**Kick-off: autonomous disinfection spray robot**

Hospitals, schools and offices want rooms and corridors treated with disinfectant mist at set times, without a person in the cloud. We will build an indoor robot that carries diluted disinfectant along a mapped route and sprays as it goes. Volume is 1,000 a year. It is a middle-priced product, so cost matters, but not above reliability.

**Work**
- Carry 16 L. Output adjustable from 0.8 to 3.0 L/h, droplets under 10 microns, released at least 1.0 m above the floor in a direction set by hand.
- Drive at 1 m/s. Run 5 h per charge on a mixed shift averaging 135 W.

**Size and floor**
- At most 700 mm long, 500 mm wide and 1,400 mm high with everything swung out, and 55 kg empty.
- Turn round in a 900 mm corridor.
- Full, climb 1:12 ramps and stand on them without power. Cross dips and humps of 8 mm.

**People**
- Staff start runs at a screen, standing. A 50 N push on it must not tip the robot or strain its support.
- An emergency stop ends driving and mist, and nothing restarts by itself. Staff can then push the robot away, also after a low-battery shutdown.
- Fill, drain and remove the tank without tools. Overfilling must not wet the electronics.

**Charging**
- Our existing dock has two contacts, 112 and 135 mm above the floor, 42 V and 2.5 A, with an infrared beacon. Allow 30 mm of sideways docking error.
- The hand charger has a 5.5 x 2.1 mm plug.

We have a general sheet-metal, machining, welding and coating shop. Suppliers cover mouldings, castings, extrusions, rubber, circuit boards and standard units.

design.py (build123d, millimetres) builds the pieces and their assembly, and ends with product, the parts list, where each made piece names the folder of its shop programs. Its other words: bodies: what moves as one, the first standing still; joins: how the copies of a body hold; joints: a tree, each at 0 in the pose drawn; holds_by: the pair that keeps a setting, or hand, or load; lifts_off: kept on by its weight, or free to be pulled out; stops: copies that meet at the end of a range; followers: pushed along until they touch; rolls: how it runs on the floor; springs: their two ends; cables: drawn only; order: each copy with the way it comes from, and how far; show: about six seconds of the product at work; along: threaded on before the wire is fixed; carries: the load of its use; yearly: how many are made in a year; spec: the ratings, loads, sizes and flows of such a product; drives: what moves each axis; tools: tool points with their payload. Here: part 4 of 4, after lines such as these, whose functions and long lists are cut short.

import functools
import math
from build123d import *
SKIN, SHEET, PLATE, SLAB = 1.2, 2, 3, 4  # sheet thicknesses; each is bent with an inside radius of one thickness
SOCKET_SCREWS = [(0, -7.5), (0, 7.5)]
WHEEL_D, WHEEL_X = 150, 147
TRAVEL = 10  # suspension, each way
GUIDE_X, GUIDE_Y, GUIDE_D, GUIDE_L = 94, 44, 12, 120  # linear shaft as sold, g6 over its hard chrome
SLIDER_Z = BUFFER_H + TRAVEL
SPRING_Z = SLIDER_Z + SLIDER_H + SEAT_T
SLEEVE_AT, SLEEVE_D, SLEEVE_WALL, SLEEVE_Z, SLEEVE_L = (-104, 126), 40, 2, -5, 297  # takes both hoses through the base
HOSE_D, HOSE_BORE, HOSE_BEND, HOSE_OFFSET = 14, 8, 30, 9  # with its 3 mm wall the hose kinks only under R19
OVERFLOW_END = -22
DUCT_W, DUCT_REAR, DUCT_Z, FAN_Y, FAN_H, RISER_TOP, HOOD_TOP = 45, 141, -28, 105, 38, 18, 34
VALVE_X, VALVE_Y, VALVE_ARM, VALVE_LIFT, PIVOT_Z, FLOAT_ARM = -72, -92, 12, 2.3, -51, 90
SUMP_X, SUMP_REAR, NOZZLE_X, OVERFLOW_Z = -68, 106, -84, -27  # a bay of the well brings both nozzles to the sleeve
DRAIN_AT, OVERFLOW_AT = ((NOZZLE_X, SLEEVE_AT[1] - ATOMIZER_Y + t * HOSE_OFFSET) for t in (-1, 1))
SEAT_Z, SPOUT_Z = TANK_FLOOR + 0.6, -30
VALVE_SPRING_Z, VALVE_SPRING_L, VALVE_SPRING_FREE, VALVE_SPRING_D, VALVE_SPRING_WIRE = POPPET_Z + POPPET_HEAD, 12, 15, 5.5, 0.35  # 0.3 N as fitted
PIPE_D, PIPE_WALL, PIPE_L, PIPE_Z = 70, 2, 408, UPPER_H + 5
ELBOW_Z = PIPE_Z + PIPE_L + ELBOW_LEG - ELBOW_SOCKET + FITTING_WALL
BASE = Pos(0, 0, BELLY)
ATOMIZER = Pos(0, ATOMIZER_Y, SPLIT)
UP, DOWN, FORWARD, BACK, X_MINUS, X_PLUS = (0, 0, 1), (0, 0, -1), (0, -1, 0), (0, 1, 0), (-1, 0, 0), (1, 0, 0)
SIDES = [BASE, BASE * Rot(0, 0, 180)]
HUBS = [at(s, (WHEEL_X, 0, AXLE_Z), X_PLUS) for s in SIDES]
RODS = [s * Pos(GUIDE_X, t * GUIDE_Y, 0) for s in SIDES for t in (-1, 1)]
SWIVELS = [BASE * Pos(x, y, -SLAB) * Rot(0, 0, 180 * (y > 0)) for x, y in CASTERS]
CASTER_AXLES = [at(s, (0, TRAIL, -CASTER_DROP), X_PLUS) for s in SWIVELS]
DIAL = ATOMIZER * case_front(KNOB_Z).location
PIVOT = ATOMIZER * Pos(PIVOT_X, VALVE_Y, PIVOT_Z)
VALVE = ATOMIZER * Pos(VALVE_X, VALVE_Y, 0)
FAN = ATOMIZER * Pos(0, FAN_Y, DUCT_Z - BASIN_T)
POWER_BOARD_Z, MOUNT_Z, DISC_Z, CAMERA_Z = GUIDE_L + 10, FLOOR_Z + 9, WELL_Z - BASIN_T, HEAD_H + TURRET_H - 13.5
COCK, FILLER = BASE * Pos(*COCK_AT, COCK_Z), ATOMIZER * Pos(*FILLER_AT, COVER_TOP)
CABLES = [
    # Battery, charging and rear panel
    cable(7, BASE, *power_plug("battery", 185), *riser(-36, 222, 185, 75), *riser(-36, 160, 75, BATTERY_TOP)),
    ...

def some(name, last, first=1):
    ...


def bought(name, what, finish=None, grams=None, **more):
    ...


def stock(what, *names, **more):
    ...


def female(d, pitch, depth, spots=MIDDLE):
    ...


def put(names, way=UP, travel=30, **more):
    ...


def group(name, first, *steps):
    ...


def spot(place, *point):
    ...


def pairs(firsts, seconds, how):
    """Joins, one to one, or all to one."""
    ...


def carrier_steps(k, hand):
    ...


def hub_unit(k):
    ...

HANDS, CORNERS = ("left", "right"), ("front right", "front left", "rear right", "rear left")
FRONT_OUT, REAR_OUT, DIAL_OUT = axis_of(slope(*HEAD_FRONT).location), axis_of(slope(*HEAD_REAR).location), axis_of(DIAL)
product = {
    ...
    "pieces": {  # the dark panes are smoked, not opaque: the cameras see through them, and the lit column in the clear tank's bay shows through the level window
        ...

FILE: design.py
        **stock("STUD M4x20", "Contact stud", finish="brass"), **stock("ISO4032 M4", "Terminal nut", finish="brass"), **stock("ISO10511 M4", "Contact nut"), **stock("ISO7040 M12", "Caster nut"),
        **stock("ISO4035 M8x1", "Level switch nut", "Lamp nut", finish="stainless steel"),
        **stock("ISO4035 M10x0.75", "Potentiometer nut"), **stock("ISO7045 M2x5", "Socket screw", finish="stainless steel"),
        **bought("Charging socket", "flanged DC panel socket 5.5 x 2.1, 48 V 5 A, with break contact", "chrome", 6, threads=female(2, 0.4, -SKIN - 3, SOCKET_SCREWS)),
        **bought("Foot washer", "large washer 4.3 x 12 x 1 to ISO 7093", "stainless steel", 0.8, material="stainless steel 304"),
        **bought("Float pin", "centre-grooved pin 3 x 16 to ISO 8742", "stainless steel", 0.9, material="stainless steel 316"),
    },
    "bodies": {
        "base": ["Chassis plate-1"],
        **{f"{hand} carrier": [f"Slider block-{k}", *some("Ball bush", 2 * k, 2 * k - 1), *some("Spring seat", 2 * k, 2 * k - 1), f"Wheel carrier-{k}", *some("Carrier screw", 6 * k, 6 * k - 5), f"Axle block-{k}", f"Buffer pad-{k}",
                               f"Axle clamp-{k}", *some("Clamp screw", 4 * k, 4 * k - 3), *hub_unit(k)[:3]] for k, hand in enumerate(HANDS, 1)},
        **{f"{hand} wheel": hub_unit(k)[3:] for k, hand in enumerate(HANDS, 1)},
        **{f"{corner} fork": [f"Caster fork-{k}"] for k, corner in enumerate(CORNERS, 1)},
        **{f"{corner} caster": [f"Caster wheel-{k}"] for k, corner in enumerate(CORNERS, 1)},
        "blower": ["Blower rotor-1"], "knob": ["Knob-1", "Potentiometer shaft-1"], "mouth": ["Mouth elbow-1", "Mouth seal-1"],
        "float": ["Float lever-1", "Float pin-1"], "valve": ["Valve poppet-1", "Valve washer-1"], "cock": ["Drain cock plug-1"],
    },
    "joins": [
        # Spot welds on the shell's flanges, lugs, socket bracket and battery stops, and tacks on the wall's tabs; TIG seams at the lower nose and the frame
        *pairs(["Lower nose-1", "Slot floor-1", "Slot ceiling-1", "Rear panel-1", "Socket bracket-1", *some("Deck lug", 4)], "Top cover-1", "weld"), *pairs(some("Battery stop", 2), "Keel tray-1", "weld"),
        *pairs(["Lower nose-1", "Slot wall-1"], "Slot floor-1", "weld"), ["Slot wall-1", "Slot ceiling-1", "weld"],
        *pairs([*some("Side upright", 2), "Middle upright-1"], "Foot bar-1", "weld"), *pairs([*some("Side upright", 2), "Middle upright-1", "Top band-1"], "Top channel-1", "weld"),
        *pairs(some("Nut bar", 2), some("Side upright", 2), "weld"), *pairs(some("Side upright", 2), "Top band-1", "weld"),
        # Hot-plate welds close the tank: the neck's flange on the cover, then the cover on rim, chimney and tubes, down to the welder's stops
        *pairs(["Tank-1", "Filler neck-1"], "Tank cover-1", "weld"),
        # Clinch parts are pressed until the sheet flows into their undercut; their heads and undercuts aren't drawn
        *pairs(some("Shell nut", 8) + some("Platform nut", 2), "Top cover-1", "press"), *pairs(some("Tab nut", 2) + some("Lug nut", 2), some("Deck lug", 4), "press"),
        *pairs(some("Hatch nut", 4), "Rear panel-1", "press"), *pairs(some("Tray standoff", 6), "Board tray-1", "press"), *pairs(some("Head standoff", 4), "Head plate-1", "press"),
        *pairs(some("Foot standoff", 4) + some("Deck nut", 4), "Deck-1", "press"), *pairs(some("Band nut", 4), "Top band-1", "press"),
        *pairs(some("Contact stud", 4), [f"Contact strip-{k}" for k in (1, 1, 2, 2)], "press"),
        # Push fits: the knob holds by its shaft's knurl, the float's pin by its grooves, the inserts by theirs and the washer by its stretch
        *pairs(some("Basin insert", 2), "Basin-1", "press"), ["Collar seal-1", "Tank-1", "press"],
        ["Knob-1", "Potentiometer shaft-1", "press"], ["Float pin-1", "Float lever-1", "press"], ["Valve washer-1", "Valve poppet-1", "press"],
        ["Dock receiver-1", "Rear panel-1", "snap"], ["Drain cock-1", "Cock clip-1", "snap"],
        *pairs(some("Hose clip", 3), ["Overflow hose-1", "Drain hose-1", "Drain hose-1"], "clamp"),
        *pairs(["Overflow hose-1", "Drain hose-1"], "Basin-1", "press"), ["Drain hose-1", "Drain cock-1", "press"],
        # Acrylic adhesive tape
        *pairs(some("Battery pad", 4), [*some("Battery strap", 2), "Keel tray-1", "Keel tray-1"], "glue"), *pairs(some("Buffer pad", 2), some("Axle block", 2), "glue"),
        *pairs(some("Foot", 8, 5), "Deck-1", "glue"), *pairs(some("Buffer washer", 4), "Chassis plate-1", "glue"), *pairs(["Touchscreen-1", "Face panel-1", "Camera window-1", "Antenna-1"], "Head housing-1", "glue"),
        *pairs(some("Battery cushion", 6), some("Battery stop", 2) + ["Keel tray-1"] * 4, "glue"),
        *pairs(["Speaker-1", "Speaker grille-1"], "Head plate-1", "glue"), ["Nose window-1", "Lower nose-1", "glue"], ["Ultrasonic sensor-1", "Rear panel-1", "glue"],
        ["Control panel-1", "Lower housing-1", "glue"], ["Level window-1", "Tank shell-1", "glue"],
        # Sealant
        ["Edge seal-1", "Top cover-1", "glue"], ["Drain sleeve-1", "Chassis plate-1", "glue"],
        # Solvent cement
        ["Mist pipe-1", "Collar-1", "glue"],
        # The battery lies on its two lower pads; the keel's screws then squeeze it between all four
        *[["Battery-1", foam, "rests"] for foam in some("Battery pad", 4, 3)],
        # The collar pulls straight out, and frees the lid for filling. For cleaning, the cock empties well and tank; with the two thumb screws out, tank and shell (3.4 kg) lift by 70 and draw forward under the head
        ["Lid-1", "Tank shell-1", "rests"], ["Collar-1", "Tank-1", "rests"],
    ],
    "joints": [
        *[{"name": f"{hand} suspension", "type": "slide", "on": "base", "moves": f"{hand} carrier", "at": spot(s, GUIDE_X, 0, SLIDER_Z), "axis": UP, "range": [-TRAVEL, TRAVEL]} for hand, s in zip(HANDS, SIDES)],
        *[{"name": f"{hand} wheel", "type": "hinge", "on": f"{hand} carrier", "moves": f"{hand} wheel", "at": spot(hub), "axis": X_PLUS} for hand, hub in zip(HANDS, HUBS)],
        *[{"name": f"{corner} swivel", "type": "hinge", "on": "base", "moves": f"{corner} fork", "at": spot(s, 0, 0, -12), "axis": UP} for corner, s in zip(CORNERS, SWIVELS)],
        *[{"name": f"{corner} caster", "type": "hinge", "on": f"{corner} fork", "moves": f"{corner} caster", "at": spot(axle), "axis": X_PLUS} for corner, axle in zip(CORNERS, CASTER_AXLES)],
        {"name": "blower", "type": "hinge", "on": "base", "moves": "blower", "at": spot(FAN, 0, 0, -FAN_H / 2), "axis": UP},
        {"name": "mist knob", "type": "hinge", "on": "base", "moves": "knob", "at": spot(DIAL), "axis": DIAL_OUT, "range": [-270, 0], "holds_by": ["Potentiometer-1", "Potentiometer shaft-1"]},
        {"name": "mouth swivel", "type": "hinge", "on": "base", "moves": "mouth", "at": spot(ATOMIZER, 0, 0, PIPE_Z + PIPE_L), "axis": UP, "lifts_off": True, "holds_by": ["Mouth seal-1", "Mist pipe-1"]},
        {"name": "float", "type": "hinge", "on": "base", "moves": "float", "at": spot(PIVOT), "axis": BACK, "range": [-14.5, 11], "holds_by": "load"},
        {"name": "feed valve", "type": "slide", "on": "base", "moves": "valve", "at": spot(VALVE), "axis": UP, "range": [0, VALVE_LIFT]},
        {"name": "drain cock", "type": "hinge", "on": "base", "moves": "cock", "at": spot(COCK), "axis": UP, "range": [0, 90], "holds_by": ["Drain cock-1", "Drain cock plug-1"]},
    ],
    "stops": [
        *[stop for k, hand in enumerate(HANDS, 1) for stop in ({"joint": f"{hand} suspension", "at": -TRAVEL, "between": [f"Slider block-{k}", f"Buffer washer-{2 * k}"]},
                                                               {"joint": f"{hand} suspension", "at": TRAVEL, "between": [f"Buffer pad-{k}", "Chassis plate-1"]})],
        {"joint": "float", "at": -14.5, "between": ["Float lever-1", "Tank-1"]},
        {"joint": "feed valve", "at": 0, "between": ["Valve washer-1", "Tank-1"]}, {"joint": "feed valve", "at": VALVE_LIFT, "between": ["Valve poppet-1", "Strainer-1"]},
    ],
    "followers": [{"joint": "feed valve", "between": ["Valve poppet-1", "Float lever-1"], "toward": -1}],
    "springs": [
        *[{"copy": f"Suspension spring-{k + 1}", "from": [f"{HANDS[k // 2]} carrier", spot(rod, 0, 0, SPRING_Z)], "to": ["base", spot(rod, 0, 0, GUIDE_L)]} for k, rod in enumerate(RODS)],
        {"copy": "Valve spring-1", "from": ["valve", spot(VALVE, 0, 0, VALVE_SPRING_Z)], "to": ["base", spot(VALVE, 0, 0, VALVE_SPRING_Z + VALVE_SPRING_L)]},
    ],
    "drives": [
        *[{"joint": f"{hand} wheel", "by": [f"Hub stator-{k}", f"Hub rotor-{k}"], "rated": 3.5, "peak": 7, "speed": round(math.degrees(1000 / (WHEEL_D / 2))), "brake": True} for k, hand in enumerate(HANDS, 1)],
        {"joint": "blower", "by": ["Blower-1", "Blower rotor-1"], "rated": 0.004, "peak": 0.008, "speed": 30000},
    ],
    "rolls": {"along": FORWARD, "wheels": [*[[f"{hand} wheel", f"Drive tyre-{k}"] for k, hand in enumerate(HANDS, 1)], *[[f"{corner} caster", f"Caster wheel-{k}"] for k, corner in enumerate(CORNERS, 1)]]},
    "tools": [{"on": "Tank-1", "at": spot(ATOMIZER, 0, 0, 90), "payload_kg": 16}],
    "carries": [{"on": ["Tank-1"], "newtons": 160}],
    # Rails  battery   37 V (30 to 42), 20 A fuse: the pack, by its XT60 lead; charged at 42 V 2.5 A from the dock contacts or the jack, through diodes
    #        drives    37 V, 8 A rated and 16 A peak: relay K1 to the servo driver; diode D10 passes braking current back to the pack while K1 is open
    #        brakes    37 V, 0.5 A: from the servo driver's output through diode D12, or from the pack through a 1 A fuse and the head's button; plugs J18 and J19 to the motors' leads
    #        atomizer  37 V, 5.5 A: relay K2 and an 8 A fuse, through the deck's socket to the transducer driver
    #        blower    12 V, 0.33 A: relay K4 behind the mist board's fuse, by a contact of its own in the deck's socket
    #        logic     12 V, 4.1 A: the power board's converter, behind the power button; a fuse each for computer, head, mist board, and router, lidar and relays
    #        USB       5 V, 1.5 A each from the computer and the head's interface board
    # Hub motors, their brakes, encoders, Hall sensors and thermistors: servo driver, which takes its orders by CAN. A motor's leads are drawn as one
    # Stop button: in series with the relay coils (plug J11) and the driver's stop input (J13), so it cuts drives, atomizer and blower while the computer stays on.
    # Without power the springs apply both brakes: 107 N at the tyres, twice the pull of a 1:12 ramp. To push the robot, hold the head's button. It feeds them ahead of power button,
    # relays and computer, so it works with the stop pressed, switched off, on the charger, and on the reserve between the converter's 30 V and the pack's 27 V.
    # The computer closes ENABLE (J12) only once a start is confirmed on the screen. K3 then charges both drivers through 68 ohms, and K1, K2 and K4 follow 0.3 s later.
    # It reads the stop circuit, the drives' voltage (a welded K1 shows there), dock and jack (J15), and the pack by CAN. A plug in the jack opens the relays' return (J14).
    # Lidar: 12 V and Ethernet to the computer. Depth camera: USB. Ultrasonic sensor and dock receiver: 5 V and a serial line each. Router: Ethernet, and coax to the antenna.
    # Head: 12 V and Ethernet to the interface board, which serves touchscreen, ceiling camera and speaker. Each button has a pair of its own to the power board: the stop J11, the brake release J17.
    # The two-pin plugs on the power board are coded: each enters only its own socket.
    # Blower, potentiometer, level switch and lamp: a plug each on the mist board, which is live whenever the robot is on, except for the blower's supply. Transducers: a twisted pair each from their driver.
    # The computer switches mist and blower apart, and runs the blower on for a minute to clear the pipe before it opens ENABLE.
    "cables": CABLES,
    "order": [
        {"put": ["Chassis plate-1"]},
        *[put([f"Caster stem-{k}", f"Caster fork-{k}", f"Caster wheel-{k}"], DOWN) for k in range(1, 5)], put(some("Caster nut", 4)),
        put(some("Grommet", 2)), put(some("Buffer washer", 4)),
        *[step for k, hand in enumerate(HANDS, 1) for step in carrier_steps(k, hand)],
        put(some("Guide rod", 4), UP, 85), put(some("Tray pillar", 2) + some("Frame post", 2)), put(some("Post screw", 8), DOWN), put(some("Suspension spring", 4), UP, 80),
        put(hub_unit(1), DOWN, 130), put(hub_unit(2), DOWN, 130), put(some("Axle clamp", 2), DOWN), put(some("Clamp screw", 8), DOWN), put(some("Wheel guard", 2), DOWN, 110), put(some("Guard screw", 4), DOWN),
        put(some("Wheel arch", 2), UP, 90), put(some("Arch screw", 4)), put("Cock clip-1", DOWN), put("Cock screw-1", DOWN, 40),
        *[step for k in (1, 2) for step in (group(f"strap {k}", f"Battery strap-{k}", put(f"Battery pad-{k}", DOWN, 50)), put(f"@strap {k}", UP, 60))],
        group("lidar", "Lidar bracket-1", put("Lidar-1"), put(some("Lidar screw", 4), DOWN), put("Depth camera-1", FORWARD), put(some("Depth camera screw", 2), BACK)),
        put("@lidar"), put("Router-1"), put(some("Chassis screw", 10)),
        group("tray", "Board tray-1", put(some("Tray standoff", 6), DOWN), put(some("Grommet", 4, 3)), put("Power board-1"), put(some("Power board screw", 6)), put("Servo driver-1"), put(some("Driver screw", 4))),
        put("@tray", UP, 170),
        group("computer", "Computer shelf-1", put("Computer-1"), put(some("Computer screw", 4), DOWN)), put("@computer", UP, 60), put(some("Tray screw", 6)), put("Drain sleeve-1", UP, 140),
        *[group(f"lug {k}", f"Deck lug-{k}", put(f"Tab nut-{k}", way, 25)) for k, way in ((1, X_MINUS), (2, X_PLUS))], *[group(f"lug {k + 2}", f"Deck lug-{k + 2}", put(f"Lug nut-{k}", DOWN, 10)) for k in (1, 2)],
        group("slot", "Slot floor-1", put("Slot wall-1"), put("Slot ceiling-1")),
        group("rear", "Rear panel-1", put(some("Hatch nut", 4), FORWARD, 10)),
        *[group(f"contact {k}", f"Contact strip-{k}", put(some("Contact stud", 2 * k, 2 * k - 1), BACK)) for k in (1, 2)],
        group("shell", "Top cover-1", put(some("Shell nut", 8), UP, 10), put(some("Platform nut", 2), DOWN, 10), *[put(f"@lug {k}") for k in range(1, 5)],
              put("Socket bracket-1", DOWN), put("@slot", BACK, 545), put("Lower nose-1", FORWARD), put("@rear", BACK, 40), put("Edge seal-1"), put("Trunk socket-1", X_MINUS, 20), put("Bulkhead nut-1", X_PLUS, 20),
              put("Nose window-1", BACK, 20), put(["Power button-1", "Dock receiver-1"], BACK, 40),
              put(["Switch nut-1", "Charging socket-1"], FORWARD, 40), put(some("Socket screw", 2), BACK), put("Ultrasonic sensor-1", FORWARD), put(some("Contact insulator", 2), BACK), put("@contact 1", BACK), put("@contact 2", BACK),
              put(some("Contact backing", 2), FORWARD), put(some("Terminal nut", 2), FORWARD), put(some("Ring terminal", 2), FORWARD), put(some("Contact nut", 4), FORWARD)),
        put("@shell", UP, 340), put(some("Shell screw", 8), DOWN), put(some("Platform screw", 2)),
        group("battery", "Keel tray-1", put(some("Battery stop", 2), UP, 50), put(some("Battery pad", 4, 3) + some("Battery cushion", 6), UP, 70), put("Battery-1", UP, 70)),
        put("@battery", DOWN, 100), put(some("Keel screw", 8), DOWN),
        group("dry bay", "Lower housing-1", put("Control panel-1", DIAL_OUT), put(["Potentiometer-1", "Potentiometer shaft-1"], [-v for v in DIAL_OUT]), put("Potentiometer nut-1", DIAL_OUT), put("Knob-1", DIAL_OUT),
              put(["Mist board-1", "Transducer driver-1"], UP, 140), put(some("Dry bay screw", 8), UP, 140)),
        *[group(f"disc {k}", f"Transducer-{k}", put(f"Transducer seal-{k}", UP, 10)) for k in range(1, 9)],
        group("float", "Float clevis-1", put("Float lever-1"), put("Float pin-1", FORWARD, 20)),
        group("basin", "Basin-1", *[put(f"@disc {k}", DOWN) for k in range(1, 9)], put(some("Transducer screw", 16), DOWN), put(["Blower-1", "Blower rotor-1"], DOWN, 70), put(some("Blower screw", 4), DOWN, 50),
              put(["Level switch-1", "Tank lamp-1"], UP, 110), put(["Level switch nut-1", "Lamp nut-1"], DOWN), put("@float", UP, 90), put(some("Clevis screw", 2), UP, 90),
              put(some("Basin insert", 2)), put("Overflow hose-1", DOWN), put("Drain hose-1", DOWN), put(some("Hose clip", 2), DOWN, 10)),
        # Deck and atomizer are one module: unplugged, with the cock out of its clip and eight outside screws out, it lifts off the service opening
        group("atomizer", "Deck-1", put(some("Foot standoff", 4), DOWN, 40), put(some("Deck nut", 2), X_MINUS, 10), put(some("Deck nut", 4, 3), X_PLUS, 10),
              put("Atomizer socket-1"), put("Bulkhead nut-2", DOWN), put("Sleeve grommet-1"), put(some("Foot", 8)), put("@dry bay", UP, 40), put(some("Foot washer", 4), UP, 150),
              put(some("Foot screw", 4), UP, 150), put("@basin", UP, 460), put(some("Basin screw", 4)), put("Basin gasket-1")),
        put("@atomizer", UP, 320), put(some("Deck screw", 2)), put("Skirt screw-1", X_PLUS), put("Skirt screw-2", X_MINUS),
        {"put": ["Atomizer plug-1"], "path": [[0, 0, -66], [0, 120, 0]]},
        # The cock goes on the free end of its hose beside the chassis, and then snaps up into its clip
        put(["Hose clip-3", "Drain cock-1", "Drain cock plug-1"], DOWN),
        group("poppet", "Valve poppet-1", put("Valve washer-1", DOWN, 65)),
        group("cover", "Tank cover-1", put(["Filler neck-1", "Filler sieve-1", "Filler cap-1"])), group("tank shell", "Tank shell-1", put("Level window-1", FORWARD)),
        group("tank", "Tank-1", put("@poppet", UP, 270), put("Valve spring-1", UP, 210), put("Strainer-1", UP, 220), put(some("Strainer screw", 2), UP, 220), put("@cover", UP, 45),
              put("@tank shell", UP, 230), put(some("Tank shell screw", 4), DOWN, 200)),
        put("@tank", UP, 90), put(some("Tank washer", 2)), put(some("Tank bolt", 2), UP, 210), put("Lid-1", UP, 60),
        group("collar", "Collar-1", put("Collar seal-1", DOWN, 15)), put("@collar", UP, 45), put("Mist pipe-1", UP, 45),
        group("mouth", "Mouth elbow-1", put("Mouth seal-1", DOWN, 20)), put("@mouth", UP, 45),
        group("head", "Head housing-1", put("Head button-1"), put("Head button nut-1", DOWN, 110), put(["Emergency stop switch-1", "Emergency stop button-1"], UP, 50), put("Switch nut-2", DOWN, 110), put("Ceiling camera-1", DOWN, 170), put(some("Ceiling camera screw", 2), DOWN, 160), put("Camera window-1"),
              put("Antenna-1", [-v for v in FRONT_OUT], 10), put("Face panel-1", FRONT_OUT), put("Touchscreen-1", REAR_OUT)),
        group("head plate", "Head plate-1", put(some("Head standoff", 4), DOWN), put(["Interface board-1", "Speaker-1"]), put(some("Interface screw", 4)), put("Speaker grille-1", DOWN)),
        *[group(f"upright {k}", f"Side upright-{k}", put(f"Nut bar-{k}", DOWN, 110)) for k in (1, 2)], group("band", "Top band-1", put(some("Band nut", 4), DOWN, 45)),
        group("frame", "Foot bar-1", put("Middle upright-1"), put("@upright 1", X_PLUS), put("@upright 2", X_MINUS), put("Top channel-1"), put("@band", UP, 50),
              put("@head plate"), put(some("Head plate screw", 4)), put("Head grommet-1"), put("@head", UP, 40), put(some("Head screw", 4), DOWN)),
        # The head's plug hangs out of the frame's foot and drops into the base; it is plugged in through the hatch once the frame is fast
        put("@frame", UP, 60), put(some("Frame bolt", 2), UP, 45), {"put": ["Foot grommet-1"], "path": [[0, 0, -50], [0, 50, 0]]}, {"put": ["Trunk plug-1"], "path": [[15, 0, 0], [0, 70, 0]]},
        put("Vented hatch-1", BACK), put(some("Hatch screw", 4), BACK),
        put("Left gusset-1", X_PLUS), put("Right gusset-1", X_MINUS), put(some("Gusset screw", 4), X_PLUS), put(some("Gusset screw", 8, 5), X_MINUS),
    ],
    "show": [
        {"move": {"mist knob": -200, "float": 11}, "seconds": 0.7},
        {"light": True, "move": {"roll": 150, "blower": 1080, "rear left swivel": 180, "rear right swivel": -180}, "seconds": 1},
        {"move": {"roll": 600, "blower": 2700, "mouth swivel": 60}, "seconds": 1.5},
        {"move": {"left suspension": 6, "right suspension": 6, "float": 0}, "seconds": 0.5},
        {"move": {"left suspension": 0, "right suspension": 0, "roll": 1000, "blower": 4320, "mouth swivel": -60}, "seconds": 1.5},
        {"move": {"mist knob": 0, "mouth swivel": 0}, "seconds": 0.8},
    ],
    "spec": {"size": [540, 360, 1330], "grams": 49000, "volts": 37, "watts": 135, "run_hours": 5,
             "flows": [{"of": "water", "bar": 0.02, "in": spot(VALVE, 25, 0, SEAT_Z + 8), "out": spot(VALVE, 2.2, 2.2, SPOUT_Z + 1), "open": {"feed valve": VALVE_LIFT}, "shut": {"feed valve": 0}, "bore": 1.5},
                       {"of": "water", "bar": 0.05, "in": spot(ATOMIZER, *DRAIN_AT, DISC_Z - 3), "out": spot(COCK, -18, 0, 0), "open": {"drain cock": 90}, "shut": {"drain cock": 0}, "bore": 6},
                       {"of": "water", "bar": 0.05, "in": spot(ATOMIZER, *OVERFLOW_AT, OVERFLOW_Z - 3), "out": spot(BASE, SLEEVE_AT[0], SLEEVE_AT[1] + HOSE_OFFSET, OVERFLOW_END + 3), "bore": 6},
                       {"of": "air", "bar": 0.001, "in": spot(FAN, 12, 12, 5), "out": spot(ATOMIZER, 0, -30, ELBOW_Z + 30), "bore": 20}]},
}
